**Kick-off memo: pneumatic right-angle high-vacuum valve, KF50**

Builders of coating plants, leak-test rigs and laboratory pump stands need to open and isolate a pumping line from their controller. We want a pneumatically operated angle valve for them, 2,000 a year.

**Connections**
- Two ISO 2861 KF50 ports at 90°: flange 75 mm, centring-ring recess 52.2 x 2.5 mm, each face 70 mm from the crossing of the axes. Clear bore at both ports at least 45 mm.
- One 6 mm air hose, 0.4 to 0.7 MPa. Control 24 V DC, 0.25 A at most.
- Customers' 4 mm round position switches must fit the actuator.

**Duty**
- Air and nitrogen, 1e-8 mbar to 1.2 bar absolute, mounted in any position. Leak below 2e-9 mbar l/s with air supplied, through the body and across the closed valve.
- Opens with 0.12 MPa absolute at either port and vacuum at the other.
- Power on is open. It shuts if power or air fails, and without air stays shut against the same pressures.
- Ports and lower body baked at 150 °C with the valve shut; actuator no hotter than 70 °C.
- 100,000 cycles.

**Size and service**
- Height from the lower flange face at most 285 mm; mass at most 4 kg, since the valve often hangs from its flanges.
- Seat and vacuum seals serviced with the body still clamped in the line.

**Cost**
- Factory cost aim: EUR 280.

**Shop and suppliers**
- In house: sheet work, milling, presses, turning, grinding, TIG and laser welding, polishing and clean assembly. Outside: castings, forgings, extrusions, mouldings, wire goods, plating, heat treatment, and pneumatic and vacuum components.

## Design

Heights are from the lower flange face. Pressures in the vacuum space are absolute; supply air is gauge.

## What the pressures ask of the valve

**1. A disc closes the lower port and lifts along its axis.** The 50 mm bore needs a seal circle of 55.05 mm, or 2,380 mm². At 0.12 MPa that is 286 N trying to lift the disc. The other limits are full lift on 0.4 MPa of air, and staying shut with no air at all.

**2. A bellows seals the moving stem.** A sliding O-ring would carry grease and air into the vacuum at each stroke, which does not suit a leak of 2e-9 mbar l/s. The bellows is 62 mm outside and 40 mm inside, about 2,043 mm² effective. Room air inside it pushes the disc shut with 0.1013 x 2,043 = 207 N when the body is pumped. I choose edge-welded 316L, because a formed bellows needs more length for the same stroke. It works from 83 to 53 mm, and 60 folds move 0.5 mm each.

**3. The lift is 30 mm.** A lift of 12.5 mm already gives a gap equal to the bore area, but leaves the disc in front of the side port. At 30 mm the disc face stands at 68.5 mm, and the side bore runs from 45 to 95 mm. The upper half stays covered. More lift would mean a longer bellows and barrel.

## Air to seal, a spring for when the air fails

**4. Air drives both ways, and a spring helps to close.**
- *Air only* loses. With no air and 0.12 MPa under the disc, 286 N beats the bellows' 207 N.
- *Spring closing only* loses. To replace the 785 N that air gives at 0.4 MPa, the spring needs about 995 N when shut. Full lift then takes about 1,350 N even at the same spring rate, which means a cylinder of about 68 mm.
- *Both together* need a spring of only 210 N shut and 347 N open.

**5. The cylinder bore is 50 mm, with a 15.9 mm rod.** It lifts with 0.4 x π/4 x (50² − 15.9²) = 706 N. The needs are:
- Opening against 0.12 MPa in the body: 210 + 207 + 40 − 9 (bellows) + 6 (weight) = 454 N.
- Full lift under vacuum: 347 + 207 + 11 + 6 = 571 N.

A 45 mm bore gives 557 N and would not reach full lift.

**6. The spring stands inside the bellows.** Over the piston, the same spring is 59.5 mm long when open. Even sunk 13.5 mm into the piston, it takes the barrel's top from 236 to about 282 mm, which uses up nearly all of the 285 mm. Inside the bellows it adds no height. A PTFE cup, 37.7 mm outside, holds the spring straight. It also stands inside the upper 49.5 mm of the bellows with 1.15 mm of radial play, because air pressure inside a long bellows can bow it sideways.

## Two seals that close to metal

**7. The disc carries a 3.55 mm FKM cord in a dovetail 2.75 mm deep.** Squeeze is 0.8/3.55 = 22.5% when the disc meets the seat. The piston still has 2 mm below it, so the seat is the stop unless the welded body comes out 2 mm too tall.

**8. The body ring is 2.65 mm cord in a step 2 mm deep**, squeezed 24.5%. FKM suits the 150 °C bake; NBR stays in the cooler actuator.

## A body that is mostly hole

**9. The body is welded from thin pieces.** A solid block around it, 120 x 100 x 137 mm, weighs 13 kg, for under 1 kg of finished body. The cost aim rules that out. The wall is a 76 mm tube of 2 mm 304, made as two halves: one rolled, the other pressed with the side neck drawn out of it. An open half lets a plain punch and die do this. Both ports and the top flange are turned from hollow bar; the side port's 2 mm wall matches the neck it joins.

**10. The insert lifts out.** Six M5 screws clamp bonnet and bellows plate to the top flange. The 64 mm disc passes the 72 mm bore. The piston then rests on the rod cover, so the spring stays captive. No screw sits under the pilot valve, which leaves a 120° gap that the 12 mm bonnet must bridge.

## A light actuator, guided above the bellows

**11. Barrel, piston and both cylinder covers are aluminium.** They hold about 181 cm³. Steel adds 5.2 g/cm³, or 0.94 kg, and takes the valve past 4 kg. The barrel is a 58 mm square extrusion, 82 mm long. One die gives the corners for four screws, the rib for the air ports and the switch slots; 2,000 valves use 164 m a year.

**12. A bronze bush and the piston's guide band steer the stem**, so the bellows takes no side load. The rod seal lies above the bush. Air leaking past it leaves with the bellows' breathing air, through a 6 x 2 mm slot under the bonnet.

**13. A bought five-port pilot valve switches the air.** It takes 4.8 W, or 0.2 A. With the coil off, its own spring sends air to the closing side.

## Making
- **Turned:** ports, top flange, bellows plate, disc, bonnet, stem, rod cover, bush, piston, end cover, guide cup. The plates are then drilled and the disc's dovetail milled. The stem is ground and hard chromed.
- **Sheet:** the shell half is laser cut and rolled; the collar half is pressed in two draws with an anneal between.
- **Barrel:** extruded, sawn, bored, ported, honed, anodised.
- **Bumper:** die cut from rubber sheet.
- **Made to order:** bellows and spring.
- **Bought:** pilot valve, plug, fittings, silencers, hoses, O-rings, guide band, magnet ring, circlip, nut, screws.

## Assembly
1. Weld shell, collar, ports and top flange. Finish the sealing faces, clean and leak test.
2. Weld the bellows to plate and disc, leak test, and press in the disc ring.
3. Press the bush into the rod cover, fit its seals, and put the cover in the barrel. Screw on the bonnet from below.
4. Fit ring, piston and nut to the stem, add the piston's rings, and slide it in from above.
5. Put spring and cup into the bellows. Hold the disc on two pins, press the actuator down and turn the stem in with a 5 mm key, so the bellows is not twisted.
6. Fit end cover and circlip.
7. Lay in the body ring, lower the insert, and tighten the six screws crosswise.
8. Add pilot valve, fittings and hoses; cycle and helium test.

## Check against the brief

| Target | Verdict |
|---|---|
| KF50 ports, 90°, 70 mm | Met: 75 mm flanges, recesses 52.2 x 2.5 mm, both faces 70 mm from the crossing |
| Clear bore 45 mm at the ports | Met: 50 mm |
| 6 mm hose; 24 V, 0.25 A | Met: 0.2 A |
| 4 mm switches | Met: two 4.2 mm slots, magnet on the piston |
| 1e-8 mbar to 1.2 bar; leak 2e-9 mbar l/s | To be tested |
| Opens against 0.12 MPa | Met on force to open: 454 N + 110 N seal friction = 564 N, of 706 N. Full lift has only 25 N to spare: 571 N + 110 N = 681 N, and the friction is an estimate, to be measured |
| Shuts on loss of power or air | To be tested; pilot spring and closing spring provide it |
| Stays shut without air | Met on force: 116 N left with 0.12 MPa under the disc and the valve upside down |
| 150 °C ports and lower body, 70 °C actuator | To be tested |
| 100,000 cycles | To be tested |
| Height 285 mm | Met: 255.5 mm, at the coil nut |
| Mass 4 kg | Met: about 3.4 kg, from 2.3 kg of turned and sheet steel, 0.5 kg of aluminium and 0.6 kg for the rest |
| Service in the line | Met: six screws, from above |
| EUR 280 | Not costed; the welded body and extruded barrel serve it, but shop times and supplier prices must be added up before release |

Weak spots:
- The half-covered side port costs flow. I estimate 57 l/s, to be measured.
- Full lift at 0.4 MPa leaves 135 N for seal friction, which I put at 50 to 110 N. This stays open until the friction is measured; if it exceeds 135 N, the cylinder bore must grow.
- Without air the disc ring is only lightly squeezed, so the leak rate holds only with air on the piston.
- The stem's joints allow no more than 10 N m. The piston's bearing ring then sees about 150 MPa, or up to 190 MPa with full air on the piston, and the M8 relief about 207 MPa. Annealed 304 yields at about 205 MPa, and tightening adds twist, so the stem must be made from cold-worked bar with a specified yield strength, or the torque must come down.
- Behind the circlip groove the barrel wall is 0.8 mm at its thinnest. The end cover loads the groove with up to 1,490 N at 0.7 MPa; the wall's fatigue strength has still to be worked out.
- The pilot valve's mounting holes must be checked against the type we buy.
- Changing the bellows needs a press, because the spring pushes with about 200 N.

design.py (build123d, millimetres) builds the pieces and their assembly, and ends with product, the parts list, where each made piece names the folder of its shop programs. Its other words: bodies: what moves as one, the first standing still; joins: how the copies of a body hold; joints: a tree, each at 0 in the pose drawn; holds_by: the pair that keeps a setting, or hand, or load; flexible: thin and springy; stops: copies that meet at the end of a range; springs: their two ends; order: each copy with the way it comes from, and how far; show: about six seconds of the product at work; part_of: the larger machine; yearly: how many are made in a year; spec: the ratings, loads, sizes and flows of such a product; harnesses: wires and cables with their ends, holds and runs, cut to length; tolerances: datums, sizes and fits that matter, by piece.

FILE: design.py
"""Pneumatic high vacuum angle valve, KF50: bellows sealed, double acting with a closing spring, drawn shut."""
from math import radians, tan

from build123d import *


EDGE = 0.3  # usual edge break
LEAD_IN, LEAD_RISE = 1.5, 0.5  # ramp that a seal passes: length, rise
SHORT_IN, SHORT_RISE = 1.2, 0.4  # the same slope, where the stem's shoulder and the piston must keep a face to bear on
SLIP = 0.08  # play of a locating spigot, before anodising
G18 = (9.73, 0.907)  # pipe thread 1/8, ISO 7 and ISO 228: diameter, pitch
PITCH = {3: 0.5, 5: 0.8, 8: 1.25, 10: 1.5}
TAP_DRILL = {3: 2.5, 5: 4.2, 8: 6.8, G18[0]: 8.8}

# Ports: ISO 2861 KF50
KF_D, KF_RIM, KF_TAPER = 75, 3, 15
KF_RECESS_D, KF_RECESS = 52.2, 2.5
LEG = 70  # crossing of the axes to each flange face
BORE, WALL = 50, 2
NECK_D = BORE + 2 * WALL
KF_ROOT = KF_RIM + (KF_D - NECK_D) / 2 * tan(radians(KF_TAPER))
KF_BREAK = KF_RIM + EDGE * tan(radians(KF_TAPER))  # where the rim's edge break meets the taper

# Welded body
SHELL_D, BLEND, COLLAR_X = 76, 5, 44  # two half shells, so that a plain die draws the neck out of the wall
SHELL_ID = SHELL_D - 2 * WALL
STUB_L = LEG - COLLAR_X
FLOOR_Z, FLOOR_R, SHELL_Z = 32.5, 1.5, 35
BRANCH_Z = LEG - SHELL_Z
SEAT_Z, SEAT_D = 38.5, 62  # raised seat; the root of the floor weld lies open beside it
RIM_D, FLANGE_Z, FLANGE_T, PLATE_T, BONNET_T = 100, 131.5, 5.5, 5, 12
SEAM, BONNET_EDGE = 0.5, 1  # chamfers under and on top of the bonnet
SOCKET, SOCKET_D, SPIGOT_D = 1, SHELL_D + 0.8, SHELL_ID - 0.2  # steps that centre shell and plates
SHELL_L = FLANGE_Z + SOCKET - SHELL_Z
PLATE_Z = FLANGE_Z + FLANGE_T
BONNET_Z = PLATE_Z + PLATE_T
BARREL_Z = BONNET_Z + BONNET_T
BODY_RING, GLAND_D, GLAND_DEPTH = (73, 2.65), 79, 2  # the outer wall keeps the ring clear of the bore
BOLT_CIRCLE, BOLTS, BOLT_START, BOLT_ARC = 87, 6, -30, 240  # none under the pilot valve or in the vent
SCREW_D, SCREW_L, SCREW_HEAD_D, SCREW_CLEAR, CBORE_D, CBORE = 5, 16, 8.5, 5.5, 9.5, 6.2
PLATE_BORE, BONNET_SPIGOT = 38, 2
VENT_W, VENT_DEPTH = 6, 2  # the bellows breathes under the bonnet

# Insert
STROKE = 30
DISC_D, DISC_T, BOSS_D, BOSS_H = 64, 6, 25, 20
DISC_RING = (51.5, 3.55)
DOVETAIL_W, DOVETAIL_DEPTH, DOVETAIL_ANGLE, DOVETAIL_R = 6, 2.75, 60, 0.25
SEAL_D = sum(DISC_RING)
BLEED_D, BLEED_R, BLEED_DEPTH = 1.5, 24.3, 2.6  # vents the dovetail's inner corner
SPANNER_D, SPANNER_PITCH, SPANNER_DEPTH = 5, 30, 3  # for a face spanner
BELLOWS_D, BELLOWS_ID = 62, 40  # the air in it balances most of the seat's area
LIP_T, LIP_NECK_D, LIP_NECK = 0.6, 58, 2.4  # weld lips for the bellows
HUB_D, HUB_H = BELLOWS_ID - 0.1, 1  # centres the bellows on each lip
PLATE_SPIGOT = 3.5
DISC_LIP = DISC_T + LIP_NECK + LIP_T
PLATE_LIP = PLATE_SPIGOT + LIP_NECK + LIP_T
BELLOWS_Z = SEAT_Z + DISC_LIP
BELLOWS_L = PLATE_Z - PLATE_LIP - BELLOWS_Z
CUP_D, CUP_ID, CUP_L, CUP_FLOOR, CUP_HOLE_D = PLATE_BORE - 0.3, 34.5, 59, 2, 25  # keeps bellows and spring straight
CUP_Z = BONNET_Z - BONNET_SPIGOT
SPRING_D, SPRING_WIRE = 33, 3.4
SPRING_Z = BELLOWS_Z + HUB_H
SPRING_L = CUP_Z - CUP_FLOOR - SPRING_Z

# Barrel
BARREL_W = 58
BARREL_L, CORNER, DIE_R = 82, 3, 0.5
SLOT_D, SLOT_DEPTH, SLOT_PITCH = 4.2, 3.5, 31  # C-slots at the back for 4 mm round position switches
FLUTE_IN, FLUTE_OUT, FLUTE_DEPTH, CREASE_W, CREASE_DEPTH = 3.5, 8, 1, 3, 0.6
RIB_X, RIB_W = 36.5, 15  # rib that carries the ports
CYL_D, COVER_D, COVER_DEPTH, END_DEPTH = 50, 52, 10.5, 13
CLIP_D, CLIP_T, CLIP_GROOVE, CLIP_PLAY = 55, 2, 2.15, 0.1  # DIN 472 for a 52 bore
PORTS = (10, 69.5)
PORT_TAP, PORT_DEPTH, DUCT_D, DUCT_OFFSET = 7.5, 9, 3, 2.5
DUCTS = (PORTS[0] + DUCT_OFFSET, PORTS[1] - DUCT_OFFSET)
RAMP_Z = DUCTS[1] - 2  # the piston's ring is squeezed only once it is past the duct
TIE_PITCH, TIE_TAP, TIE_DEPTH = 46, 11.5, 13.5

# Inside the cylinder; its seals are greased
NOSE_D, NOSE_L = 28, BONNET_T  # the rod cover centres the bonnet
ROD_D, ROD_PLAY, ROD_CLEAR_D = 16, 0.1, 16.3  # chrome and the bush's press fit take half of the play
ROD_RING, ROD_GROOVE_D, ROD_GROOVE_W, ROD_GROOVE_Z = (15.5, 2.65), 20.5, 3.6, 4.5
COVER_RING, COVER_GROOVE_D, COVER_GROOVE_W = (48, 2), 48.8, 2.7
BUSH_D, BUSH_TIGHT, BUSH_L, BUSH_SEAT_Z = 20, 0.04, 20, 2
BUSH_FIT = (0.035, 0.056)  # s7 in an H7 seat: the bush hangs by this fit alone
END_T, BUMPER_D, BUMPER_ID, BUMPER_T = 6, 44, 30, 2
PISTON_D, PISTON_END, PISTON_GAP = 49.6, 2.5, 2  # the gap outlasts the welded body's tolerance, so the seat is the stop
PISTON_L = BARREL_L - COVER_DEPTH - END_DEPTH - STROKE - PISTON_GAP - BUMPER_T
PISTON_RING = (43.7, 3.55)
BAND_GROOVE, SEAL_GROOVE, MAGNET_GROOVE = (47, 4, 8.2), (43.8, 9.7, 14.5), (44, 16.2, 20.4)  # root, from, to
BAND_W, MAGNET_W, RING_GAP = 4, 4, 1.5
WELL_D, WELL_Z = 25, 11  # well for the nut
STEM_RING, STEM_GLAND_D, STEM_GLAND = (9.5, 1.8), 12.8, 3
STUD_D, STUD_L, STUD_TAP, STUD_DEPTH = 8, 12, 14, 16  # into the disc, 10 N m with thread locker for 200 C
PIN_D, PIN_L, RELIEF = 10, 24, 3  # through the piston, 10 N m
STUD_RELIEF_D, PIN_RELIEF_D = 6.2, 7.8
KEY, KEY_DEPTH, KEY_DRILL, KEY_DRILL_DEPTH = 5, 6, 5.1, 8  # hexagon socket in the stem's top
PISTON_Z = BARREL_Z + COVER_DEPTH + PISTON_GAP
STEM_Z = SEAT_Z + BOSS_H
STEM_L = PISTON_Z - STEM_Z
PIN_THREAD_Z = STEM_L + WELL_Z - 1
STEP_Z = BARREL_L - END_DEPTH
END_Z = BARREL_Z + STEP_Z
CLIP_Z = STEP_Z + END_T + CLIP_PLAY
BUSH_Z = BARREL_Z + BUSH_SEAT_Z - BUSH_L

# Pilot valve, about the middle of its body
PILOT_W, PILOT_T, PILOT_H, CAP_H, HEAD_H = 28, 19, 42, 5.5, 20
PILOT_AT = Vector(13, -(BARREL_W + PILOT_T) / 2, 181)
WORK_PITCH, EXHAUST_PITCH, MOUNT_PITCH, MOUNT_X = 18, 31, 16.5, 7.5
MOUNT_D, MOUNT_L, MOUNT_TAP, MOUNT_DEPTH = 3, 25, 7, 8.5
COIL_W, COIL_T, COIL_H, COIL_X, CORE_X, CORE_D, NUT_D, NUT_H = 23.5, 18.5, 25.5, -4.5, -2, 8, 17, 8
COIL_Z = PILOT_H / 2 + HEAD_H
NOOK, NOOK_H = 5, 2.5  # corner seats of the screws in the two end housings
PLUG_W, PLUG_T, PLUG_H, GASKET_T = 22, 18, 22, 1
INSERT_W, INSERT_T, INSERT_H, PLUG_CBORE = 12, 15, 19, 2
OUTLET_X, OUTLET_D, OUTLET_L, GROMMET_D, GROMMET_L, CABLE_D = -14.5, 15, 11.5, 12, 5.5, 7
PLUG_AT = PILOT_AT + (COIL_X - COIL_W / 2 - GASKET_T, 0, COIL_Z + 12)

# Air fittings
HEX_FLATS, HEX_CORNERS = 12, 13.2
FITTING_L, FITTING_HEX, FITTING_NOSE_D, RELEASE_D, RELEASE_L = 12, 9, 10.5, 11.5, 3
THREAD_L, COLLET_D, COLLET_Z = 6, 8, 8
HOSE_D, HOSE_ID, HOSE_SOCKET_D = 6, 4, 6.2


def add_round(d, z0, z1, mode=Mode.ADD):
    with Locations((0, 0, (z0 + z1) / 2)):
        Cylinder(d / 2, abs(z1 - z0), mode=mode)


def cut_round(d, z0, z1):
    add_round(d, z0, z1, Mode.SUBTRACT)


def cut_groove(root_d, z0, z1):
    """An outside groove, down to root_d."""
    with BuildSketch(Plane.XZ) as section:
        with Locations((root_d / 2, z0)):
            Rectangle(RIM_D, z1 - z0, align=Align.MIN)
    revolve(section.sketch, Axis.Z, mode=Mode.SUBTRACT)


def cut_ramp(d, z, way, length=LEAD_IN, rise=LEAD_RISE):
    """Lead-in at the mouth z of a bore that opens upward (way 1) or downward (-1)."""
    with Locations((0, 0, z - way * length / 2)):
        Cone(*(d / 2, d / 2 + rise)[::way], length, mode=Mode.SUBTRACT)


def add_ramp(d, z, way=-1, length=LEAD_IN, rise=LEAD_RISE):
    """Lead-in at the upper (way 1) or lower (-1) end z of a shaft."""
    with Locations((0, 0, z - way * length / 2)):
        Cone(*(d / 2, d / 2 - rise)[::way], length)


def tapped(d, tap_depth, depth):
    Hole(d / 2, tap_depth)
    Hole(TAP_DRILL[d] / 2, depth)


def rims(piece, *places):
    """The round edges at each (diameter, z)."""
    return [e for e in piece.edges().filter_by(GeomType.CIRCLE) for d, z in places
            if abs(2 * e.radius - d) < 0.01 and (e.arc_center - (0, 0, z)).length < 0.01]


def bolt_circle():
    return PolarLocations(BOLT_CIRCLE / 2, BOLTS, BOLT_START, BOLT_ARC, endpoint=True)


def tie_square():
    return GridLocations(TIE_PITCH, TIE_PITCH, 2, 2)


def kf_stub(length):
    """ISO 2861 KF50 flange, its face at z = 0, with its neck."""
    with BuildPart() as stub:
        with BuildSketch(Plane.XZ):
            Polygon((BORE / 2, 0), (KF_D / 2, 0), (KF_D / 2, KF_RIM), (NECK_D / 2, KF_ROOT), (NECK_D / 2, length), (BORE / 2, length), align=None)
        revolve(axis=Axis.Z)
        cut_round(KF_RECESS_D, 0, KF_RECESS)
        chamfer(rims(stub, (KF_D, 0), (KF_D, KF_RIM), (KF_RECESS_D, 0), (BORE, KF_RECESS)), EDGE)
    return stub.part


def make_side_port():
    return kf_stub(STUB_L)


def make_seat_port():
    with BuildPart() as port:
        add(kf_stub(FLOOR_Z))
        add_round(SHELL_D, FLOOR_Z, SHELL_Z)
        add_round(SEAT_D, SHELL_Z, SEAT_Z)
        cut_round(BORE, 0, SEAT_Z)
        fillet(rims(port, (SHELL_D, FLOOR_Z)), FLOOR_R)
        chamfer(rims(port, (BORE, SEAT_Z), (SEAT_D, SEAT_Z)), EDGE)
    return port.part


def make_shell():
    """The plain half of the body's wall."""
    with BuildPart() as shell:
        add_round(SHELL_D, 0, SHELL_L)
        Hole(SHELL_ID / 2)
        split(bisect_by=Plane.YZ, keep=Keep.BOTTOM)
    return shell.part


def tee(inset):
    """Half the body along x and its blended branch along z, as a solid whose faces lie inset under their skin."""
    with BuildPart() as solid:
        with Locations((BRANCH_Z - SHELL_L / 2, 0)):
            Cylinder(SHELL_D / 2 - inset, SHELL_L, rotation=(0, 90, 0))
        add_round(NECK_D - 2 * inset, 0, COLLAR_X)
        fillet(solid.edges().filter_by(GeomType.BSPLINE), BLEND + inset)
        split(bisect_by=Plane.XY)
    return solid.part


def make_collar():
    """The half of the body's wall that carries the side neck."""
    with BuildPart() as collar:
        add(tee(0))
        add(tee(WALL), mode=Mode.SUBTRACT)
    return collar.part


def make_top_flange():
    with BuildPart() as flange:
        add_round(RIM_D, 0, FLANGE_T)
        cut_round(SHELL_ID, 0, FLANGE_T)
        cut_round(SOCKET_D, 0, SOCKET)
        cut_round(GLAND_D, FLANGE_T - GLAND_DEPTH, FLANGE_T)
        chamfer(rims(flange, (RIM_D, 0), (RIM_D, FLANGE_T)), EDGE)
        with bolt_circle():
            Hole(SCREW_D / 2)
    return flange.part


def make_bellows_plate():
    with BuildPart() as plate:
        add_round(RIM_D, 0, PLATE_T)
        add_round(SPIGOT_D, LEAD_IN - PLATE_SPIGOT, 0)
        add_ramp(SPIGOT_D, -PLATE_SPIGOT)
        add_round(BELLOWS_D, -PLATE_LIP, -PLATE_SPIGOT)
        cut_groove(LIP_NECK_D, LIP_T - PLATE_LIP, -PLATE_SPIGOT)
        add_round(HUB_D, -PLATE_LIP - HUB_H, -PLATE_LIP)
        Hole(PLATE_BORE / 2)
        chamfer(rims(plate, (RIM_D, 0)), EDGE)
        chamfer(rims(plate, (RIM_D, PLATE_T), (PLATE_BORE, PLATE_T)), SEAM)
        with bolt_circle():
            Hole(SCREW_CLEAR / 2)
    return plate.part


def make_bonnet():
    with BuildPart() as bonnet:
        add_round(RIM_D, 0, BONNET_T)
        add_round(PLATE_BORE - SLIP, -BONNET_SPIGOT, 0)
        Hole(NOSE_D / 2)
        chamfer(rims(bonnet, (RIM_D, 0), (NOSE_D, BONNET_T)), SEAM)
        chamfer(rims(bonnet, (RIM_D, BONNET_T)), BONNET_EDGE)
        with Locations((0, 0, BONNET_T)), bolt_circle():
            CounterBoreHole(SCREW_CLEAR / 2, CBORE_D / 2, CBORE)
            CounterSinkHole(CBORE_D / 2, CBORE_D / 2 + EDGE, CBORE, 90)
        with Locations(Rot(X=180)), tie_square():
            CounterBoreHole(SCREW_CLEAR / 2, CBORE_D / 2, CBORE)
        with Locations((0, 0, VENT_DEPTH)):
            Box(VENT_W, RIM_D, BONNET_T, align=(Align.CENTER, Align.MIN, Align.MAX), mode=Mode.SUBTRACT)
    return bonnet.part


def dovetail():
    """Section of the disc ring's groove, its rounded lips at y = 0."""
    with BuildSketch() as section:
        with Locations((0, DOVETAIL_DEPTH / 2)):
            Trapezoid(DOVETAIL_W, DOVETAIL_DEPTH, DOVETAIL_ANGLE, rotation=180)
        Rectangle(DOVETAIL_W, 1, align=(Align.CENTER, Align.MAX))
        fillet(section.vertices().sort_by_distance((0, 0))[:2], DOVETAIL_R)
    return section.sketch


def make_disc():
    section = dovetail()
    with BuildPart() as disc:
        add_round(DISC_D, 0, DISC_T)
        add_round(BELLOWS_D, DISC_T, DISC_LIP)
        cut_groove(LIP_NECK_D, DISC_T, DISC_LIP - LIP_T)
        add_round(HUB_D, DISC_LIP, DISC_LIP + HUB_H)
        add_round(BOSS_D, DISC_LIP, BOSS_H)
        chamfer(rims(disc, (DISC_D, 0), (DISC_D, DISC_T), (BOSS_D, BOSS_H)), EDGE)
        revolve(Pos(X=SEAL_D / 2) * Rot(X=90) * section, Axis.Z, mode=Mode.SUBTRACT)
        extrude(Plane.YZ.offset(SEAL_D / 2) * section, DISC_D, (1, 0, 0), mode=Mode.SUBTRACT)  # lets the cutter in and vents the outer corner
        with Locations((-BLEED_R, 0)):
            Hole(BLEED_D / 2, BLEED_DEPTH)
        with GridLocations(0, SPANNER_PITCH, 1, 2):
            Hole(SPANNER_D / 2, SPANNER_DEPTH)
        with Locations((0, 0, BOSS_H)):
            tapped(STUD_D, STUD_TAP, STUD_DEPTH)
    return disc.part


def make_stem():
    with BuildPart() as stem:
        add_round(ROD_D - ROD_PLAY, LEAD_IN, STEM_L - SHORT_IN)
        add_ramp(ROD_D - ROD_PLAY, 0)
        add_ramp(ROD_D - ROD_PLAY, STEM_L, 1, SHORT_IN, SHORT_RISE)  # either end may pass the rod seal
        add_round(STUD_D, -STUD_L, 0)
        cut_groove(STUD_RELIEF_D, -RELIEF, 0)
        add_round(PIN_D - SLIP, STEM_L, PIN_THREAD_Z)
        add_round(PIN_D, PIN_THREAD_Z, STEM_L + PIN_L)
        cut_groove(PIN_RELIEF_D, PIN_THREAD_Z - RELIEF, PIN_THREAD_Z)
        chamfer(rims(stem, (STUD_D, -STUD_L), (PIN_D, STEM_L + PIN_L)), 1)
        with Locations((0, 0, STEM_L + PIN_L)):
            Hole(KEY_DRILL / 2, KEY_DRILL_DEPTH)
        with BuildSketch(Plane.XY.offset(STEM_L + PIN_L)):
            RegularPolygon(KEY / 2, 6, major_radius=False)
        extrude(amount=-KEY_DEPTH, mode=Mode.SUBTRACT)
    return stem.part


def make_guide_cup():
    with BuildPart() as cup:
        add_round(CUP_D, -CUP_L, 0)
        cut_round(CUP_ID, -CUP_L, -CUP_FLOOR)
        Hole(CUP_HOLE_D / 2)
        chamfer(rims(cup, (CUP_D, -CUP_L), (CUP_ID, -CUP_L)), SEAM)
    return cup.part


def barrel_profile():
    """The extrusion's outline."""
    half = BARREL_W / 2
    with BuildSketch() as profile:
        Rectangle(BARREL_W, BARREL_W)
        chamfer(profile.vertices(), CORNER)
        Polygon((-half, RIB_W / 2 + CORNER), (-RIB_X, RIB_W / 2), (-RIB_X, -RIB_W / 2), (-half, -RIB_W / 2 - CORNER), align=None)
        with Locations((0, half + SLOT_D / 2 - SLOT_DEPTH)), GridLocations(SLOT_PITCH, 0, 2, 1):
            Circle(SLOT_D / 2, mode=Mode.SUBTRACT)
        with PolarLocations(half, 3, -90, 270):
            with Locations((-CREASE_DEPTH / 2, 0)):
                Trapezoid(CREASE_W, CREASE_DEPTH, 45, rotation=90, mode=Mode.SUBTRACT)
            with Locations((-FLUTE_DEPTH / 2, 0)), GridLocations(0, FLUTE_IN + FLUTE_OUT, 1, 2):
                Trapezoid(FLUTE_OUT - FLUTE_IN, FLUTE_DEPTH, 60, rotation=90, mode=Mode.SUBTRACT)
        fillet(profile.vertices(), DIE_R)
    return profile.sketch


def make_barrel():
    with BuildPart() as barrel:
        extrude(barrel_profile(), BARREL_L)
        Hole(CYL_D / 2)
        for z, step, way in ((0, COVER_DEPTH, -1), (BARREL_L, STEP_Z, 1)):
            cut_round(COVER_D, z, step)
            cut_ramp(COVER_D, z, way)
        cut_round(CYL_D + 2 * LEAD_RISE, RAMP_Z, STEP_Z)
        cut_ramp(CYL_D, RAMP_Z, 1)
        cut_round(CLIP_D, CLIP_Z, CLIP_Z + CLIP_GROOVE)
        cut_ramp(COVER_D, CLIP_Z, 1)
        with Locations(*[Pos(-RIB_X, 0, z) * Rot(Y=-90) for z in PORTS]):
            tapped(G18[0], PORT_TAP, PORT_DEPTH)
        with Locations(*[Pos(-RIB_X, 0, z) * Rot(Y=-90) for z in DUCTS]):
            Hole(DUCT_D / 2, RIB_X)
        with Locations(Rot(X=180)), tie_square():
            tapped(SCREW_D, TIE_TAP, TIE_DEPTH)
        with Locations(Pos(PILOT_AT.X + MOUNT_X, -BARREL_W / 2, PILOT_AT.Z - BARREL_Z) * Rot(X=90)), GridLocations(0, MOUNT_PITCH, 1, 2):
            tapped(MOUNT_D, MOUNT_TAP, MOUNT_DEPTH)
    return barrel.part


def make_rod_cover():
    with BuildPart() as cover:
        add_round(COVER_D - SLIP, 0, COVER_DEPTH)
        add_round(NOSE_D - SLIP, -NOSE_L, 0)
        cut_groove(COVER_GROOVE_D, (COVER_DEPTH - COVER_GROOVE_W) / 2, (COVER_DEPTH + COVER_GROOVE_W) / 2)
        Hole(ROD_CLEAR_D / 2)
        cut_round(BUSH_D, -NOSE_L, BUSH_SEAT_Z)
        cut_round(ROD_GROOVE_D, ROD_GROOVE_Z, ROD_GROOVE_Z + ROD_GROOVE_W)
        chamfer(rims(cover, (COVER_D - SLIP, COVER_DEPTH), (NOSE_D - SLIP, -NOSE_L), (BUSH_D, -NOSE_L)), SEAM)
    return cover.part


def make_bush():
    with BuildPart() as bush:
        add_round(BUSH_D + BUSH_TIGHT, 0, BUSH_L)
        Hole(ROD_D / 2)
        chamfer(rims(bush, (BUSH_D + BUSH_TIGHT, BUSH_L), (ROD_D, BUSH_L)), SEAM)
    return bush.part


def make_piston():
    with BuildPart() as piston:
        add_round(BUMPER_D, 0, PISTON_L)
        add_round(PISTON_D, PISTON_END, PISTON_L - PISTON_END)
        for groove in (BAND_GROOVE, SEAL_GROOVE, MAGNET_GROOVE):
            cut_groove(*groove)
        Hole(PIN_D / 2)
        cut_round(STEM_GLAND_D, 0, STEM_GLAND)
        cut_ramp(STEM_GLAND_D, 0, -1, SHORT_IN, SHORT_RISE)
        cut_round(WELL_D, WELL_Z, PISTON_L)
        chamfer(rims(piston, (PISTON_D, PISTON_END), (PISTON_D, PISTON_L - PISTON_END)), EDGE)
    return piston.part


def make_end_cover():
    with BuildPart() as cover:
        add_round(COVER_D - SLIP, 0, END_T)
        add_round(BUMPER_ID, -BUMPER_T / 2, 0)
        cut_groove(COVER_GROOVE_D, (END_T - COVER_GROOVE_W) / 2, (END_T + COVER_GROOVE_W) / 2)
        chamfer(rims(cover, (COVER_D - SLIP, 0)), EDGE)
    return cover.part


def sleeve(d, bore, z0, z1):
    with BuildPart() as tube:
        add_round(d, z0, z1)
        cut_round(bore, z0, z1)
    return tube.part


def make_bumper():
    return sleeve(BUMPER_D, BUMPER_ID, 0, BUMPER_T)


def make_bellows():
    return sleeve(BELLOWS_D, BELLOWS_ID, 0, BELLOWS_L)  # the room that its folds take


def make_spring():
    return sleeve(SPRING_D, SPRING_D - 2 * SPRING_WIRE, 0, SPRING_L)  # the room that its coils take


# Bought parts

def make_o_ring(bore, cord):
    with BuildPart() as ring:
        Torus((bore + cord) / 2, cord / 2)
    return ring.part


def hexagon(flats, corners_d, height):
    """A hexagon on z = 0 whose corners are turned to corners_d and chamfered."""
    with BuildPart() as bar:
        add_round(corners_d, 0, height)
        chamfer(bar.edges().filter_by(GeomType.CIRCLE), (corners_d - flats) / 2 + 0.1)
        with BuildSketch():
            RegularPolygon(flats / 2, 6, major_radius=False)
        extrude(amount=height, mode=Mode.INTERSECT)
    return bar.part


def make_cap_screw():
    with BuildPart() as screw:
        add_round(SCREW_D, -SCREW_L, 0)
        add_round(SCREW_HEAD_D, 0, SCREW_D)
        chamfer(rims(screw, (SCREW_HEAD_D, SCREW_D), (SCREW_D, -SCREW_L)), SEAM)
        with BuildSketch(Plane.XY.offset(SCREW_D)):
            RegularPolygon(2, 6, major_radius=False)
        extrude(amount=-2.75, mode=Mode.SUBTRACT)
    return screw.part


def make_pan_screw(d, length, head_d, head_h):
    with BuildPart() as screw:
        add_round(d, -length, 0)
        add_round(head_d, 0, head_h)
        fillet(rims(screw, (head_d, head_h)), head_h / 2)
        with Locations((0, 0, head_h)), PolarLocations(0, 2, 0, 180):
            Box(d, d / 4, head_h, mode=Mode.SUBTRACT)
    return screw.part


def make_lock_nut(flats=16, hex_h=8.4, crown_d=15, height=11.4):
    with BuildPart() as nut:
        add(hexagon(flats, 1.15 * flats, hex_h))
        add_round(crown_d, hex_h, height)
        chamfer(rims(nut, (crown_d, height)), 1)
        Hole(PIN_D / 2)
    return nut.part


def make_split_ring(d, width, groove):
    root_d, z = groove[:2]
    with BuildPart() as ring:
        add(sleeve(d, root_d, z, z + width))
        Box(CYL_D, RING_GAP, PISTON_L, align=(Align.MIN, Align.CENTER, Align.MIN), mode=Mode.SUBTRACT)
    return ring.part


def make_circlip():
    with BuildPart() as clip:
        with BuildSketch():
            Circle(CLIP_D / 2)
            with Locations((0.9, 0)):
                Circle(CLIP_D / 2 - 3.8, mode=Mode.SUBTRACT)
            with PolarLocations(22.5, 2, -17, 68):
                Circle(3.2)
                Circle(1.25, mode=Mode.SUBTRACT)
            with Locations((CLIP_D / 2, 0)):
                Rectangle(20, 8, mode=Mode.SUBTRACT)
        extrude(amount=CLIP_T)
    return clip.part


# Ports of the pilot valve: z points out of each
WORK_PORTS = [Pos(-PILOT_W / 2, 0, way * WORK_PITCH / 2) * Rot(Y=-90) for way in (-1, 1)]  # A, B
SUPPLY_PORT = Pos(PILOT_W / 2, 0, 0) * Rot(Y=90)
EXHAUSTS = [Pos(PILOT_W / 2, 0, way * EXHAUST_PITCH / 2) * Rot(Y=90) for way in (-1, 1)]
PILOT_PORTS = [*WORK_PORTS, SUPPLY_PORT, *EXHAUSTS]
MOUNTS = [Pos(MOUNT_X, -PILOT_T / 2, way * MOUNT_PITCH / 2) * Rot(X=90) for way in (-1, 1)]
END_SCREWS = [end * Pos(way * (PILOT_W - NOOK) / 2, way * (PILOT_T - NOOK) / 2, PILOT_H / 2 + high - NOOK_H)
              for end, high in ((Rot(), HEAD_H), (Rot(X=180), CAP_H)) for way in (-1, 1)]


def make_pilot_valve():
    with BuildPart() as valve:
        for z, high in ((-PILOT_H / 2 - CAP_H, CAP_H), (-PILOT_H / 2, PILOT_H), (PILOT_H / 2, HEAD_H)):  # spring cap, body, pilot head
            with BuildPart() as block:
                with BuildSketch(Plane.XY.offset(z)):
                    RectangleRounded(PILOT_W, PILOT_T, 1)
                extrude(amount=high)
                chamfer(block.edges().filter_by(Plane.XY), EDGE)
        with Locations((CORE_X, 0, COIL_Z)):
            add_round(CORE_D, 0, COIL_H + NUT_H - 2)  # plunger tube
            with GridLocations(4.5, PILOT_T, 4, 2):  # moulded flutes
                Box(2.5, 1.6, HEAD_H + 1, mode=Mode.SUBTRACT)
        with Locations(Pos(-PILOT_W / 2, 0, COIL_Z - HEAD_H / 2) * Rot(Y=-90)):
            add_round(5, 0, 2)  # manual override
        with Locations(Pos(-PILOT_W / 2 - 1.5, -PILOT_T / 2, EXHAUST_PITCH / 2) * Rot(X=90)):
            Hole(3, 4)  # notch for a manifold screw
        with Locations(*PILOT_PORTS):
            Hole(G18[0] / 2, THREAD_L + 1)
        with Locations(*MOUNTS):
            Hole(MOUNT_D / 2 + 0.1)
        with Locations(*END_SCREWS):
            Box(NOOK, NOOK, NOOK_H, align=(Align.CENTER, Align.CENTER, Align.MIN), mode=Mode.SUBTRACT)
            Hole(1.25, 3)
    return valve.part


def blades():
    """Two poles and earth of an industrial form B plug, from x = 0 toward -x."""
    with BuildPart() as pins:
        with BuildSketch(Plane.YZ):
            with Locations((0, 4)), GridLocations(11, 0, 2, 1):
                Rectangle(0.8, 5)
            with Locations((0, -6)):
                Rectangle(5, 0.8)
        extrude(amount=-9)
    return pins.part


def make_coil():
    with BuildPart() as coil:
        with BuildSketch(Plane.XY.offset(COIL_Z)):
            with Locations((COIL_X, 0)):
                RectangleRounded(COIL_W, COIL_T, 1.5)
            with Locations((CORE_X, 0)):
                Circle(CORE_D / 2 + 0.05, mode=Mode.SUBTRACT)
        extrude(amount=COIL_H)
        chamfer(coil.edges().filter_by(Plane.XY), SEAM)
        with Locations(PLUG_AT - PILOT_AT + (GASKET_T, 0, 0)):
            add(blades())
            with Locations(Rot(Y=-90)):
                Hole(MOUNT_D / 2, THREAD_L)
    return coil.part


def fluted(d, flutes, z0, z1):
    with BuildPart() as grip:
        add_round(d, z0, z1)
        fillet(grip.edges().filter_by(GeomType.CIRCLE), 0.6)
        with PolarLocations(d / 2 + 0.6, flutes):
            cut_round(3, z0, z1)
    return grip.part


def make_coil_nut():
    with BuildPart() as nut:
        add_round(NUT_D - 3, 0, NUT_H)
        add_round(NUT_D, 0, 1.2)
        add(fluted(NUT_D, 10, 2.2, 4.2))
        add(fluted(NUT_D, 10, 5.5, NUT_H))
        cut_round(CORE_D, 0, NUT_H - 1)
    return nut.part


def make_plug_gasket():
    with BuildPart() as gasket:
        with BuildSketch(Plane.YZ):
            RectangleRounded(COIL_T, PLUG_H + 1, 1.5)
            Rectangle(13, 15, mode=Mode.SUBTRACT)
        extrude(amount=1.2 * GASKET_T)  # free thickness: the plug screw squeezes it
    return gasket.part


def make_plug_housing():
    with BuildPart() as housing:
        Box(PLUG_W, PLUG_T, PLUG_H, align=(Align.MAX, Align.CENTER, Align.CENTER))
        fillet(housing.edges().filter_by_position(Axis.X, -PLUG_W, -1), 1.2)
        Box(PLUG_W - 3, INSERT_T, INSERT_H, align=(Align.MAX, Align.CENTER, Align.CENTER), mode=Mode.SUBTRACT)
        with Locations((OUTLET_X, 0, -PLUG_H / 2)):
            add_round(OUTLET_D - 0.2, -OUTLET_L, 1.3)
            cut_round(GROMMET_D, -OUTLET_L, 0)
            cut_round(CABLE_D, 0, 2)
        with Locations(Pos(-PLUG_W, 0, 0) * Rot(Y=-90)):
            add_round(7, INSERT_W - PLUG_W, 0)  # screw boss
            CounterBoreHole(MOUNT_D / 2 + 0.1, MOUNT_D, PLUG_CBORE)
    return housing.part


def make_plug_insert():
    with BuildPart() as insert:
        Box(INSERT_W, INSERT_T, INSERT_H, align=(Align.MAX, Align.CENTER, Align.CENTER))
        with Locations((GASKET_T, 0, 0)):
            add(blades(), mode=Mode.SUBTRACT)
        with Locations(Rot(Y=90)):
            Hole(MOUNT_D / 2 + 0.1)
    return insert.part


def make_plug_gland():
    with BuildPart() as gland:
        add_round(GROMMET_D, -1, OUTLET_L - GROMMET_L)
        add(fluted(OUTLET_D, 8, -6, -1))
        Hole(CABLE_D / 2)
    return gland.part


def make_fitting():
    """Straight push-in fitting for 6 mm hose."""
    with BuildPart() as fitting:
        add(hexagon(HEX_FLATS, HEX_CORNERS, FITTING_HEX))
        add_round(FITTING_NOSE_D, FITTING_HEX, FITTING_L)
        fillet(rims(fitting, (FITTING_NOSE_D, FITTING_L)), 0.8)
        add_round(G18[0], -THREAD_L, 0)
        cut_round(COLLET_D, COLLET_Z, FITTING_L)
        cut_round(HOSE_SOCKET_D, 0, FITTING_L)
        Hole(HOSE_ID / 2)
    return fitting.part


def make_release_collar():
    with BuildPart() as collar:
        add_round(COLLET_D, COLLET_Z, FITTING_L + 1)
        add_round(RELEASE_D, FITTING_L + 1, FITTING_L + RELEASE_L)
        fillet(rims(collar, (RELEASE_D, FITTING_L + 1), (RELEASE_D, FITTING_L + RELEASE_L)), 0.7)
        Hole(HOSE_SOCKET_D / 2)
    return collar.part


def make_silencer(hex_h=3, disc_d=8.5, height=4.2):
    with BuildPart() as silencer:
        add(hexagon(HEX_FLATS, HEX_CORNERS, hex_h))
        add_round(disc_d, hex_h, height)  # sintered disc
        fillet(rims(silencer, (disc_d, height)), 1)
        add_round(G18[0], -THREAD_L, 0)
        cut_round(6, -THREAD_L, 2.5)
    return silencer.part


PILOT, PLUG = Pos(PILOT_AT), Pos(PLUG_AT)
PILOT_FITTINGS = [PILOT * port for port in (*WORK_PORTS, SUPPLY_PORT)]
BARREL_FITTINGS = [Pos(-RIB_X, 0, BARREL_Z + z) * Rot(Y=-90) for z in PORTS]

if __name__ == "__main__":
    cap_screw, collar, cover_ring = make_cap_screw(), make_release_collar(), make_o_ring(*COVER_RING)
    pan_screw, end_screw = make_pan_screw(MOUNT_D, MOUNT_L, 5.6, 2.4), make_pan_screw(2.5, 3, 4.5, 2)
    fitting, silencer = make_fitting(), make_silencer()
    assembly = Compound(children=[
        Location() * make_seat_port(),  # Seat port-1
        Pos(Z=SHELL_Z) * make_shell(),  # Shell-1
        Pos(Z=LEG) * Rot(Y=90) * make_collar(),  # Collar-1
        Pos(LEG, 0, LEG) * Rot(Y=-90) * make_side_port(),  # Side port-1
        Pos(Z=FLANGE_Z) * make_top_flange(),  # Top flange-1
        Pos(Z=PLATE_Z - GLAND_DEPTH / 2) * make_o_ring(*BODY_RING),  # Body O-ring-1
        Pos(Z=PLATE_Z) * make_bellows_plate(),  # Bellows plate-1
        Pos(Z=BELLOWS_Z) * make_bellows(),  # Bellows-1
        Pos(Z=SEAT_Z) * make_disc(),  # Disc-1
        Pos(Z=SEAT_Z + DOVETAIL_DEPTH / 2) * make_o_ring(*DISC_RING),  # Disc O-ring-1
        Pos(Z=SPRING_Z) * make_spring(),  # Spring-1
        Pos(Z=CUP_Z) * make_guide_cup(),  # Guide cup-1
        Pos(Z=STEM_Z) * make_stem(),  # Stem-1
        Pos(Z=BONNET_Z) * make_bonnet(),  # Bonnet-1
        *[Pos(Z=BARREL_Z - CBORE) * place * cap_screw for place in bolt_circle()],  # Bonnet screw
        *[Pos(Z=BONNET_Z + CBORE) * place * Rot(X=180) * cap_screw for place in tie_square()],  # Barrel screw
        Pos(Z=BARREL_Z) * make_barrel(),  # Barrel-1
        Pos(Z=BARREL_Z) * make_rod_cover(),  # Rod cover-1
        Pos(Z=BUSH_Z) * make_bush(),  # Bush-1
        Pos(Z=BARREL_Z + ROD_GROOVE_Z + ROD_GROOVE_W / 2) * make_o_ring(*ROD_RING),  # Rod O-ring-1
        *[Pos(Z=z) * cover_ring for z in (BARREL_Z + COVER_DEPTH / 2, END_Z + END_T / 2)],  # Cover O-ring
        Pos(Z=PISTON_Z) * make_piston(),  # Piston-1
        Pos(Z=PISTON_Z + STEM_GLAND / 2) * make_o_ring(*STEM_RING),  # Stem O-ring-1
        Pos(Z=PISTON_Z + sum(SEAL_GROOVE[1:]) / 2) * make_o_ring(*PISTON_RING),  # Piston O-ring-1
        Pos(Z=PISTON_Z) * make_split_ring(CYL_D - SLIP, BAND_W, BAND_GROOVE),  # Guide band-1
        Pos(Z=PISTON_Z) * make_split_ring(CYL_D - 1, MAGNET_W, MAGNET_GROOVE),  # Magnet ring-1
        Pos(Z=PISTON_Z + WELL_Z) * make_lock_nut(),  # Piston nut-1
        Pos(Z=END_Z) * make_end_cover(),  # End cover-1
        Pos(Z=END_Z - BUMPER_T) * make_bumper(),  # Bumper-1
        Pos(Z=BARREL_Z + CLIP_Z) * make_circlip(),  # Circlip-1
        PILOT * make_pilot_valve(),  # Pilot valve-1
        *[PILOT * place * end_screw for place in END_SCREWS],  # Housing screw
        PILOT * make_coil(),  # Coil-1
        PILOT * Pos(CORE_X, 0, COIL_Z + COIL_H) * make_coil_nut(),  # Coil nut-1
        *[PILOT * place * pan_screw for place in MOUNTS],  # Pilot screw
        PLUG * make_plug_gasket(),  # Plug gasket-1
        PLUG * make_plug_housing(),  # Plug housing-1
        PLUG * make_plug_insert(),  # Plug insert-1
        PLUG * Pos(OUTLET_X, 0, -PLUG_H / 2 - OUTLET_L) * make_plug_gland(),  # Plug gland-1
        PLUG * Pos(OUTLET_X, 0, -PLUG_H / 2) * sleeve(GROMMET_D, CABLE_D, -GROMMET_L, 0),  # Plug grommet-1
        PLUG * Pos(PLUG_CBORE - PLUG_W, 0, 0) * Rot(Y=-90) * pan_screw,  # Plug screw-1
        *[PILOT * place * silencer for place in EXHAUSTS],  # Silencer
        *[place * fitting for place in PILOT_FITTINGS],  # Pilot fitting
        *[place * collar for place in PILOT_FITTINGS],  # Pilot fitting collar
        *[place * fitting for place in BARREL_FITTINGS],  # Barrel fitting
        *[place * collar for place in BARREL_FITTINGS],  # Barrel fitting collar
    ])

SS, BELLOWS_SS, BRONZE = "stainless steel 304", "stainless steel 316L", "bronze CuSn12"
ALU, PROFILE_ALU, NBR = "aluminium 6061-T6", "aluminium 6063-T6", "rubber NBR"
UP, DOWN, LEFT, RIGHT, FRONT = [0, 0, 1], [0, 0, -1], [-1, 0, 0], [1, 0, 0], [0, -1, 0]
SOLENOID = "5/2 solenoid pilot valve G1/8, 24 V DC 4.8 W"
CONNECTOR = "solenoid plug, industrial form B, IP65"
PUSH_IN = "push-in fitting for 6 mm hose, taper thread R1/8 with sealant"


def made(name, material, finish):
    return {name: {"folder": name.lower().replace(" ", "_"), "material": material, "finish": finish}}


def o_ring(size, rubber):
    return {"bought": "ORING {}x{}".format(*size), "material": f"rubber {rubber}", "finish": "black rubber"}


def thread(size, length, place=Location(), male=False):
    """A thread that runs from place down its z axis."""
    return {"male": male, "d": size[0], "pitch": size[1], "from": place.position, "to": (place * Pos(Z=-length)).position}


def copies(name, count):
    return [f"{name}-{k + 1}" for k in range(count)]


def put(way, travel, *names):
    return {"put": list(names), "from": way, "travel": travel}


def hose(name, pilot, barrel, length, through):
    """A red 6 x 4 hose between two numbered fittings, pushed straight to the bottom of each; length runs from collet to collet."""
    fittings = (("pilot", pilot, PILOT_FITTINGS[pilot - 1]), ("barrel", barrel, BARREL_FITTINGS[barrel - 1]))
    ends = {end: {"on": f"{end.title()} fitting-{k}", "by": "fitting", "at": place.position, "out": LEFT} for end, k, place in fittings}
    holds = {f"{end} collet": {"by": f"{end.title()} fitting collar-{k}", "at": (place * Pos(Z=FITTING_L)).position, "along": LEFT}
             for end, k, place in fittings}
    return {"name": name, "ends": ends, "holds": holds,
            "runs": [["pilot", FITTING_L, "pilot collet", length, through, "barrel collet", FITTING_L, "barrel"]],
            "cables": [{"kind": "red PU hose 6x4", "colour": "red", "d": HOSE_D, "from": "pilot", "to": "barrel"}]}


product = {
    "name": "Pneumatic high vacuum angle valve KF50",
    "yearly": 2000,
    "pieces": {
        **made("Seat port", SS, "polished stainless steel"),
        **made("Shell", SS, "polished stainless steel"),
        **made("Collar", SS, "polished stainless steel"),
        **made("Side port", SS, "polished stainless steel"),
        **made("Top flange", SS, "polished stainless steel"),
        **made("Bellows plate", SS, "stainless steel"),
        **made("Bellows", BELLOWS_SS, "stainless steel"),
        "Disc": {"folder": "disc", "material": SS, "finish": "stainless steel", "threads": [thread((STUD_D, PITCH[STUD_D]), STUD_TAP, Pos(Z=BOSS_H))]},
        **made("Spring", "spring steel", "zinc steel"),
        **made("Guide cup", "PTFE", "black plastic"),  # carbon filled
        "Stem": {"folder": "stem", "material": SS, "finish": "chrome",
                 "threads": [thread((STUD_D, PITCH[STUD_D]), STUD_L - RELIEF, Pos(Z=-RELIEF), True),
                             thread((PIN_D, PITCH[PIN_D]), PIN_L - WELL_Z + 1, Pos(Z=STEM_L + PIN_L), True)]},
        **made("Bonnet", SS, "stainless steel"),
        **made("Barrel", PROFILE_ALU, "anodised aluminium"),
        **made("Rod cover", ALU, "anodised aluminium"),
        **made("Bush", BRONZE, "bronze"),
        **made("Piston", ALU, "aluminium"),
        **made("End cover", ALU, "anodised aluminium"),
        **made("Bumper", NBR, "black rubber"),
        "Body O-ring": o_ring(BODY_RING, "FKM"),
        "Disc O-ring": o_ring(DISC_RING, "FKM"),
        "Rod O-ring": o_ring(ROD_RING, "NBR"),
        "Cover O-ring": o_ring(COVER_RING, "NBR"),
        "Stem O-ring": o_ring(STEM_RING, "NBR"),
        "Piston O-ring": o_ring(PISTON_RING, "NBR"),
        "Guide band": {"bought": "split PTFE piston guide ring 50 x 47 x 4", "material": "PTFE", "finish": "brown plastic", "flexible": True, "grams": 2},
        "Magnet ring": {"bought": "split rubber-bonded piston magnet ring 49 x 44 x 4", "material": NBR, "finish": "black rubber", "grams": 5},  # ferrite in NBR
        "Circlip": {"bought": "circlip DIN 472 52 x 2", "material": "spring steel", "finish": "blackened steel", "flexible": True, "grams": 9},
        "Piston nut": {"bought": "ISO7040 M10"},
        "Bonnet screw": {"bought": "ISO4762 M5x16", "material": SS, "finish": "stainless steel"},
        "Barrel screw": {"bought": "ISO4762 M5x16", "material": SS, "finish": "stainless steel"},
        "Pilot screw": {"bought": "ISO7045 M3x25", "material": SS, "finish": "stainless steel"},
        "Plug screw": {"bought": "ISO7045 M3x25"},
        "Pilot valve": {"bought": SOLENOID, "material": "aluminium A380", "finish": "#22242c paint", "grams": 110,
                        "threads": [thread(G18, THREAD_L + 1, port) for port in PILOT_PORTS]},
        "Housing screw": {"bought": SOLENOID, "finish": "zinc steel", "grams": 0.3},
        "Coil": {"bought": SOLENOID, "finish": "#282b35 plastic", "grams": 55,
                 "threads": [thread((MOUNT_D, PITCH[MOUNT_D]), THREAD_L, Pos(PLUG_AT - PILOT_AT + (GASKET_T, 0, 0)) * Rot(Y=-90))]},
        "Coil nut": {"bought": SOLENOID, "finish": "black plastic", "grams": 2},
        "Plug gasket": {"bought": CONNECTOR, "material": NBR, "finish": "black rubber", "grams": 1},
        "Plug housing": {"bought": CONNECTOR, "material": "PC", "finish": "clear", "grams": 5},
        "Plug insert": {"bought": CONNECTOR, "material": "PA6", "finish": "#e4e4d6 plastic", "grams": 7},
        "Plug gland": {"bought": CONNECTOR, "material": "PC", "finish": "clear", "grams": 1},
        "Plug grommet": {"bought": CONNECTOR, "material": NBR, "finish": "black rubber", "grams": 1},
        "Silencer": {"bought": "flat sintered silencer G1/8", "material": "brass C360", "finish": "brass", "grams": 5, "threads": [thread(G18, THREAD_L, male=True)]},
        "Pilot fitting": {"bought": PUSH_IN, "material": "brass C360", "finish": "nickel", "grams": 9, "threads": [thread(G18, THREAD_L, male=True)]},
        "Pilot fitting collar": {"bought": PUSH_IN, "finish": "black plastic", "grams": 1},
        "Barrel fitting": {"bought": PUSH_IN, "material": "brass C360", "finish": "nickel", "grams": 9, "threads": [thread(G18, THREAD_L, male=True)]},
        "Barrel fitting collar": {"bought": PUSH_IN, "finish": "black plastic", "grams": 1},
    },
    "bodies": {"body": ["Seat port-1"],
               "poppet": ["Disc-1", "Disc O-ring-1", "Stem-1", "Piston-1", "Stem O-ring-1", "Piston O-ring-1", "Guide band-1", "Magnet ring-1", "Piston nut-1"]},
    "joins": [["Collar-1", "Shell-1", "weld"], ["Side port-1", "Collar-1", "weld"],  # square butts, jigged and purged: pulsed TIG with 308L, full penetration, polished flush
              ["Shell-1", "Seat port-1", "weld"], ["Collar-1", "Seat port-1", "weld"],  # likewise
              ["Top flange-1", "Shell-1", "weld"], ["Top flange-1", "Collar-1", "weld"],  # TIG, from inside
              ["Bellows-1", "Bellows plate-1", "weld"],
              ["Bush-1", "Rod cover-1", "press"], ["Bumper-1", "End cover-1", "glue"],
              ["Disc O-ring-1", "Disc-1", "snap"]],  # past the lips of the dovetail
    "tolerances": {"Rod cover": {"features": [{"at": [BUSH_D / 2, 0, -NOSE_L / 2], "size": "H7"}]},
                   "Bush": {"features": [{"at": [(BUSH_D + BUSH_TIGHT) / 2, 0, BUSH_L / 2], "size": [limit - BUSH_TIGHT for limit in BUSH_FIT]}]}},
    "joints": [{"name": "lift", "type": "slide", "on": "body", "moves": "poppet", "at": [0, 0, BUSH_Z], "axis": UP, "range": [0, STROKE],
                "holds_by": "load"}],  # air holds it open; air and spring hold it shut, and the spring alone when air is lost
    "stops": [{"joint": "lift", "at": 0, "between": ["Disc-1", "Seat port-1"]}, {"joint": "lift", "at": STROKE, "between": ["Piston-1", "Bumper-1"]}],
    "springs": [{"copy": name, "from": ["poppet", [0, 0, z]], "to": ["body", [0, 0, z + length]]}
                for name, z, length in (("Bellows-1", BELLOWS_Z, BELLOWS_L), ("Spring-1", SPRING_Z, SPRING_L))],
    "harnesses": [hose("Closing hose", 1, 2, 116, [-66, -17, 201]), hose("Opening hose", 2, 1, 106, [-66, -27, 180])],
    "order": [
        {"put": ["Shell-1"]}, put(RIGHT, 30, "Collar-1"), put(DOWN, 10, "Seat port-1"), put(RIGHT, 10, "Side port-1"), put(UP, 10, "Top flange-1"),
        {"group": "bellows unit", "steps": [{"put": ["Bellows plate-1"]}, put(DOWN, 10, "Bellows-1"), put(DOWN, 20, "Disc-1"), put(DOWN, 10, "Disc O-ring-1"),
                                            put(UP, 100, "Spring-1"), put(UP, 70, "Guide cup-1")]},
        {"group": "rod cover", "steps": [{"put": ["Rod cover-1"]}, put(DOWN, 25, "Bush-1"), put(UP, 15, "Rod O-ring-1"), put(UP, 15, "Cover O-ring-1")]},
        {"group": "piston", "steps": [{"put": ["Stem-1"]}, put(UP, 30, "Stem O-ring-1"),  # greased, over a thimble that covers the thread
                                      put(UP, 35, "Piston-1"), put(UP, 20, "Piston nut-1"),
                                      put(UP, 20, "Piston O-ring-1"), put(UP, 15, "Magnet ring-1"), put(UP, 30, "Guide band-1")]},
        {"group": "end cover", "steps": [{"put": ["End cover-1"]}, put(DOWN, 10, "Bumper-1"), put(UP, 10, "Cover O-ring-2")]},
        {"group": "insert", "steps": [{"put": ["Barrel-1"]}, put(DOWN, 20, "@rod cover"), put(DOWN, 30, "Bonnet-1"), put(DOWN, 25, *copies("Barrel screw", 4)),
                                      put(UP, 200, "@piston"), put(DOWN, 110, "@bellows unit"),  # a press holds the disc on two pins against the spring, and a key turns the stem
                                      put(UP, 20, "@end cover"), put(UP, 10, "Circlip-1")]},
        put(UP, 10, "Body O-ring-1"), put(UP, 110, "@insert"), put(UP, 25, *copies("Bonnet screw", BOLTS)),
        put(FRONT, 20, "Pilot valve-1", *copies("Housing screw", 4), "Coil-1", "Coil nut-1"), put(FRONT, 30, *copies("Pilot screw", 2)),
        put(RIGHT, 15, *copies("Silencer", 2)),
        *[put(way, 15, f"Pilot fitting-{k}", f"Pilot fitting collar-{k}") for k, way in ((1, LEFT), (2, LEFT), (3, RIGHT))],
        *[put(LEFT, 15, f"Barrel fitting-{k}", f"Barrel fitting collar-{k}") for k in (1, 2)],
        put(LEFT, 15, "Plug gasket-1", "Plug housing-1", "Plug insert-1", "Plug gland-1", "Plug grommet-1"), put(LEFT, 30, "Plug screw-1"),
    ],
    "show": [{"move": {"lift": lift}, "seconds": 1.5} for lift in (STROKE, 0, STROKE, 0)],
    "part_of": "vacuum line",
    "spec": {
        "mates": [["Seat port-1", "KF50 flange", [0, 0, 0], DOWN], ["Side port-1", "KF50 flange", [LEG, 0, LEG], RIGHT]],
        "vacuum": ["Seat port-1", "Shell-1", "Collar-1", "Side port-1", "Top flange-1", "Bellows plate-1", "Bellows-1", "Disc-1", "Disc O-ring-1", "Body O-ring-1"],
        "bake_c": 150,  # ports and lower shell only: the actuator stays under 70 C
        "mbar": 1e-8, "bar": 1.2,  # both absolute
        "meets": ["air", "N2"], "volts": 24, "watts": 4.8, "grams": 3300, "size": [None, None, 255],
        "flows": [{"of": "air", "bar": 1.2, "in": [0, 0, 5], "out": [LEG - 5, 0, LEG], "open": {"lift": STROKE}, "shut": {"lift": 0}, "bore": 48},
                  *[{"of": "compressed air", "bar": 7, "in": port.position, "out": [1.5 - CYL_D / 2, 0, BARREL_Z + duct], "bore": 2}
                    for port, duct in zip(BARREL_FITTINGS, DUCTS)]],
        "work": [{"drive": "lift", "by": "fluid", "out": "lift", "travel": STROKE, "newtons": 300, "rated": 706}],  # gas load and bellows, beside the spring; on 4 bar of air
        "loads": [{"in": "Barrel-1", "bar": 7}, {"in": "Shell-1", "bar": 1.2}, {"joint": "lift", "newtons": 1375}],
    },
}
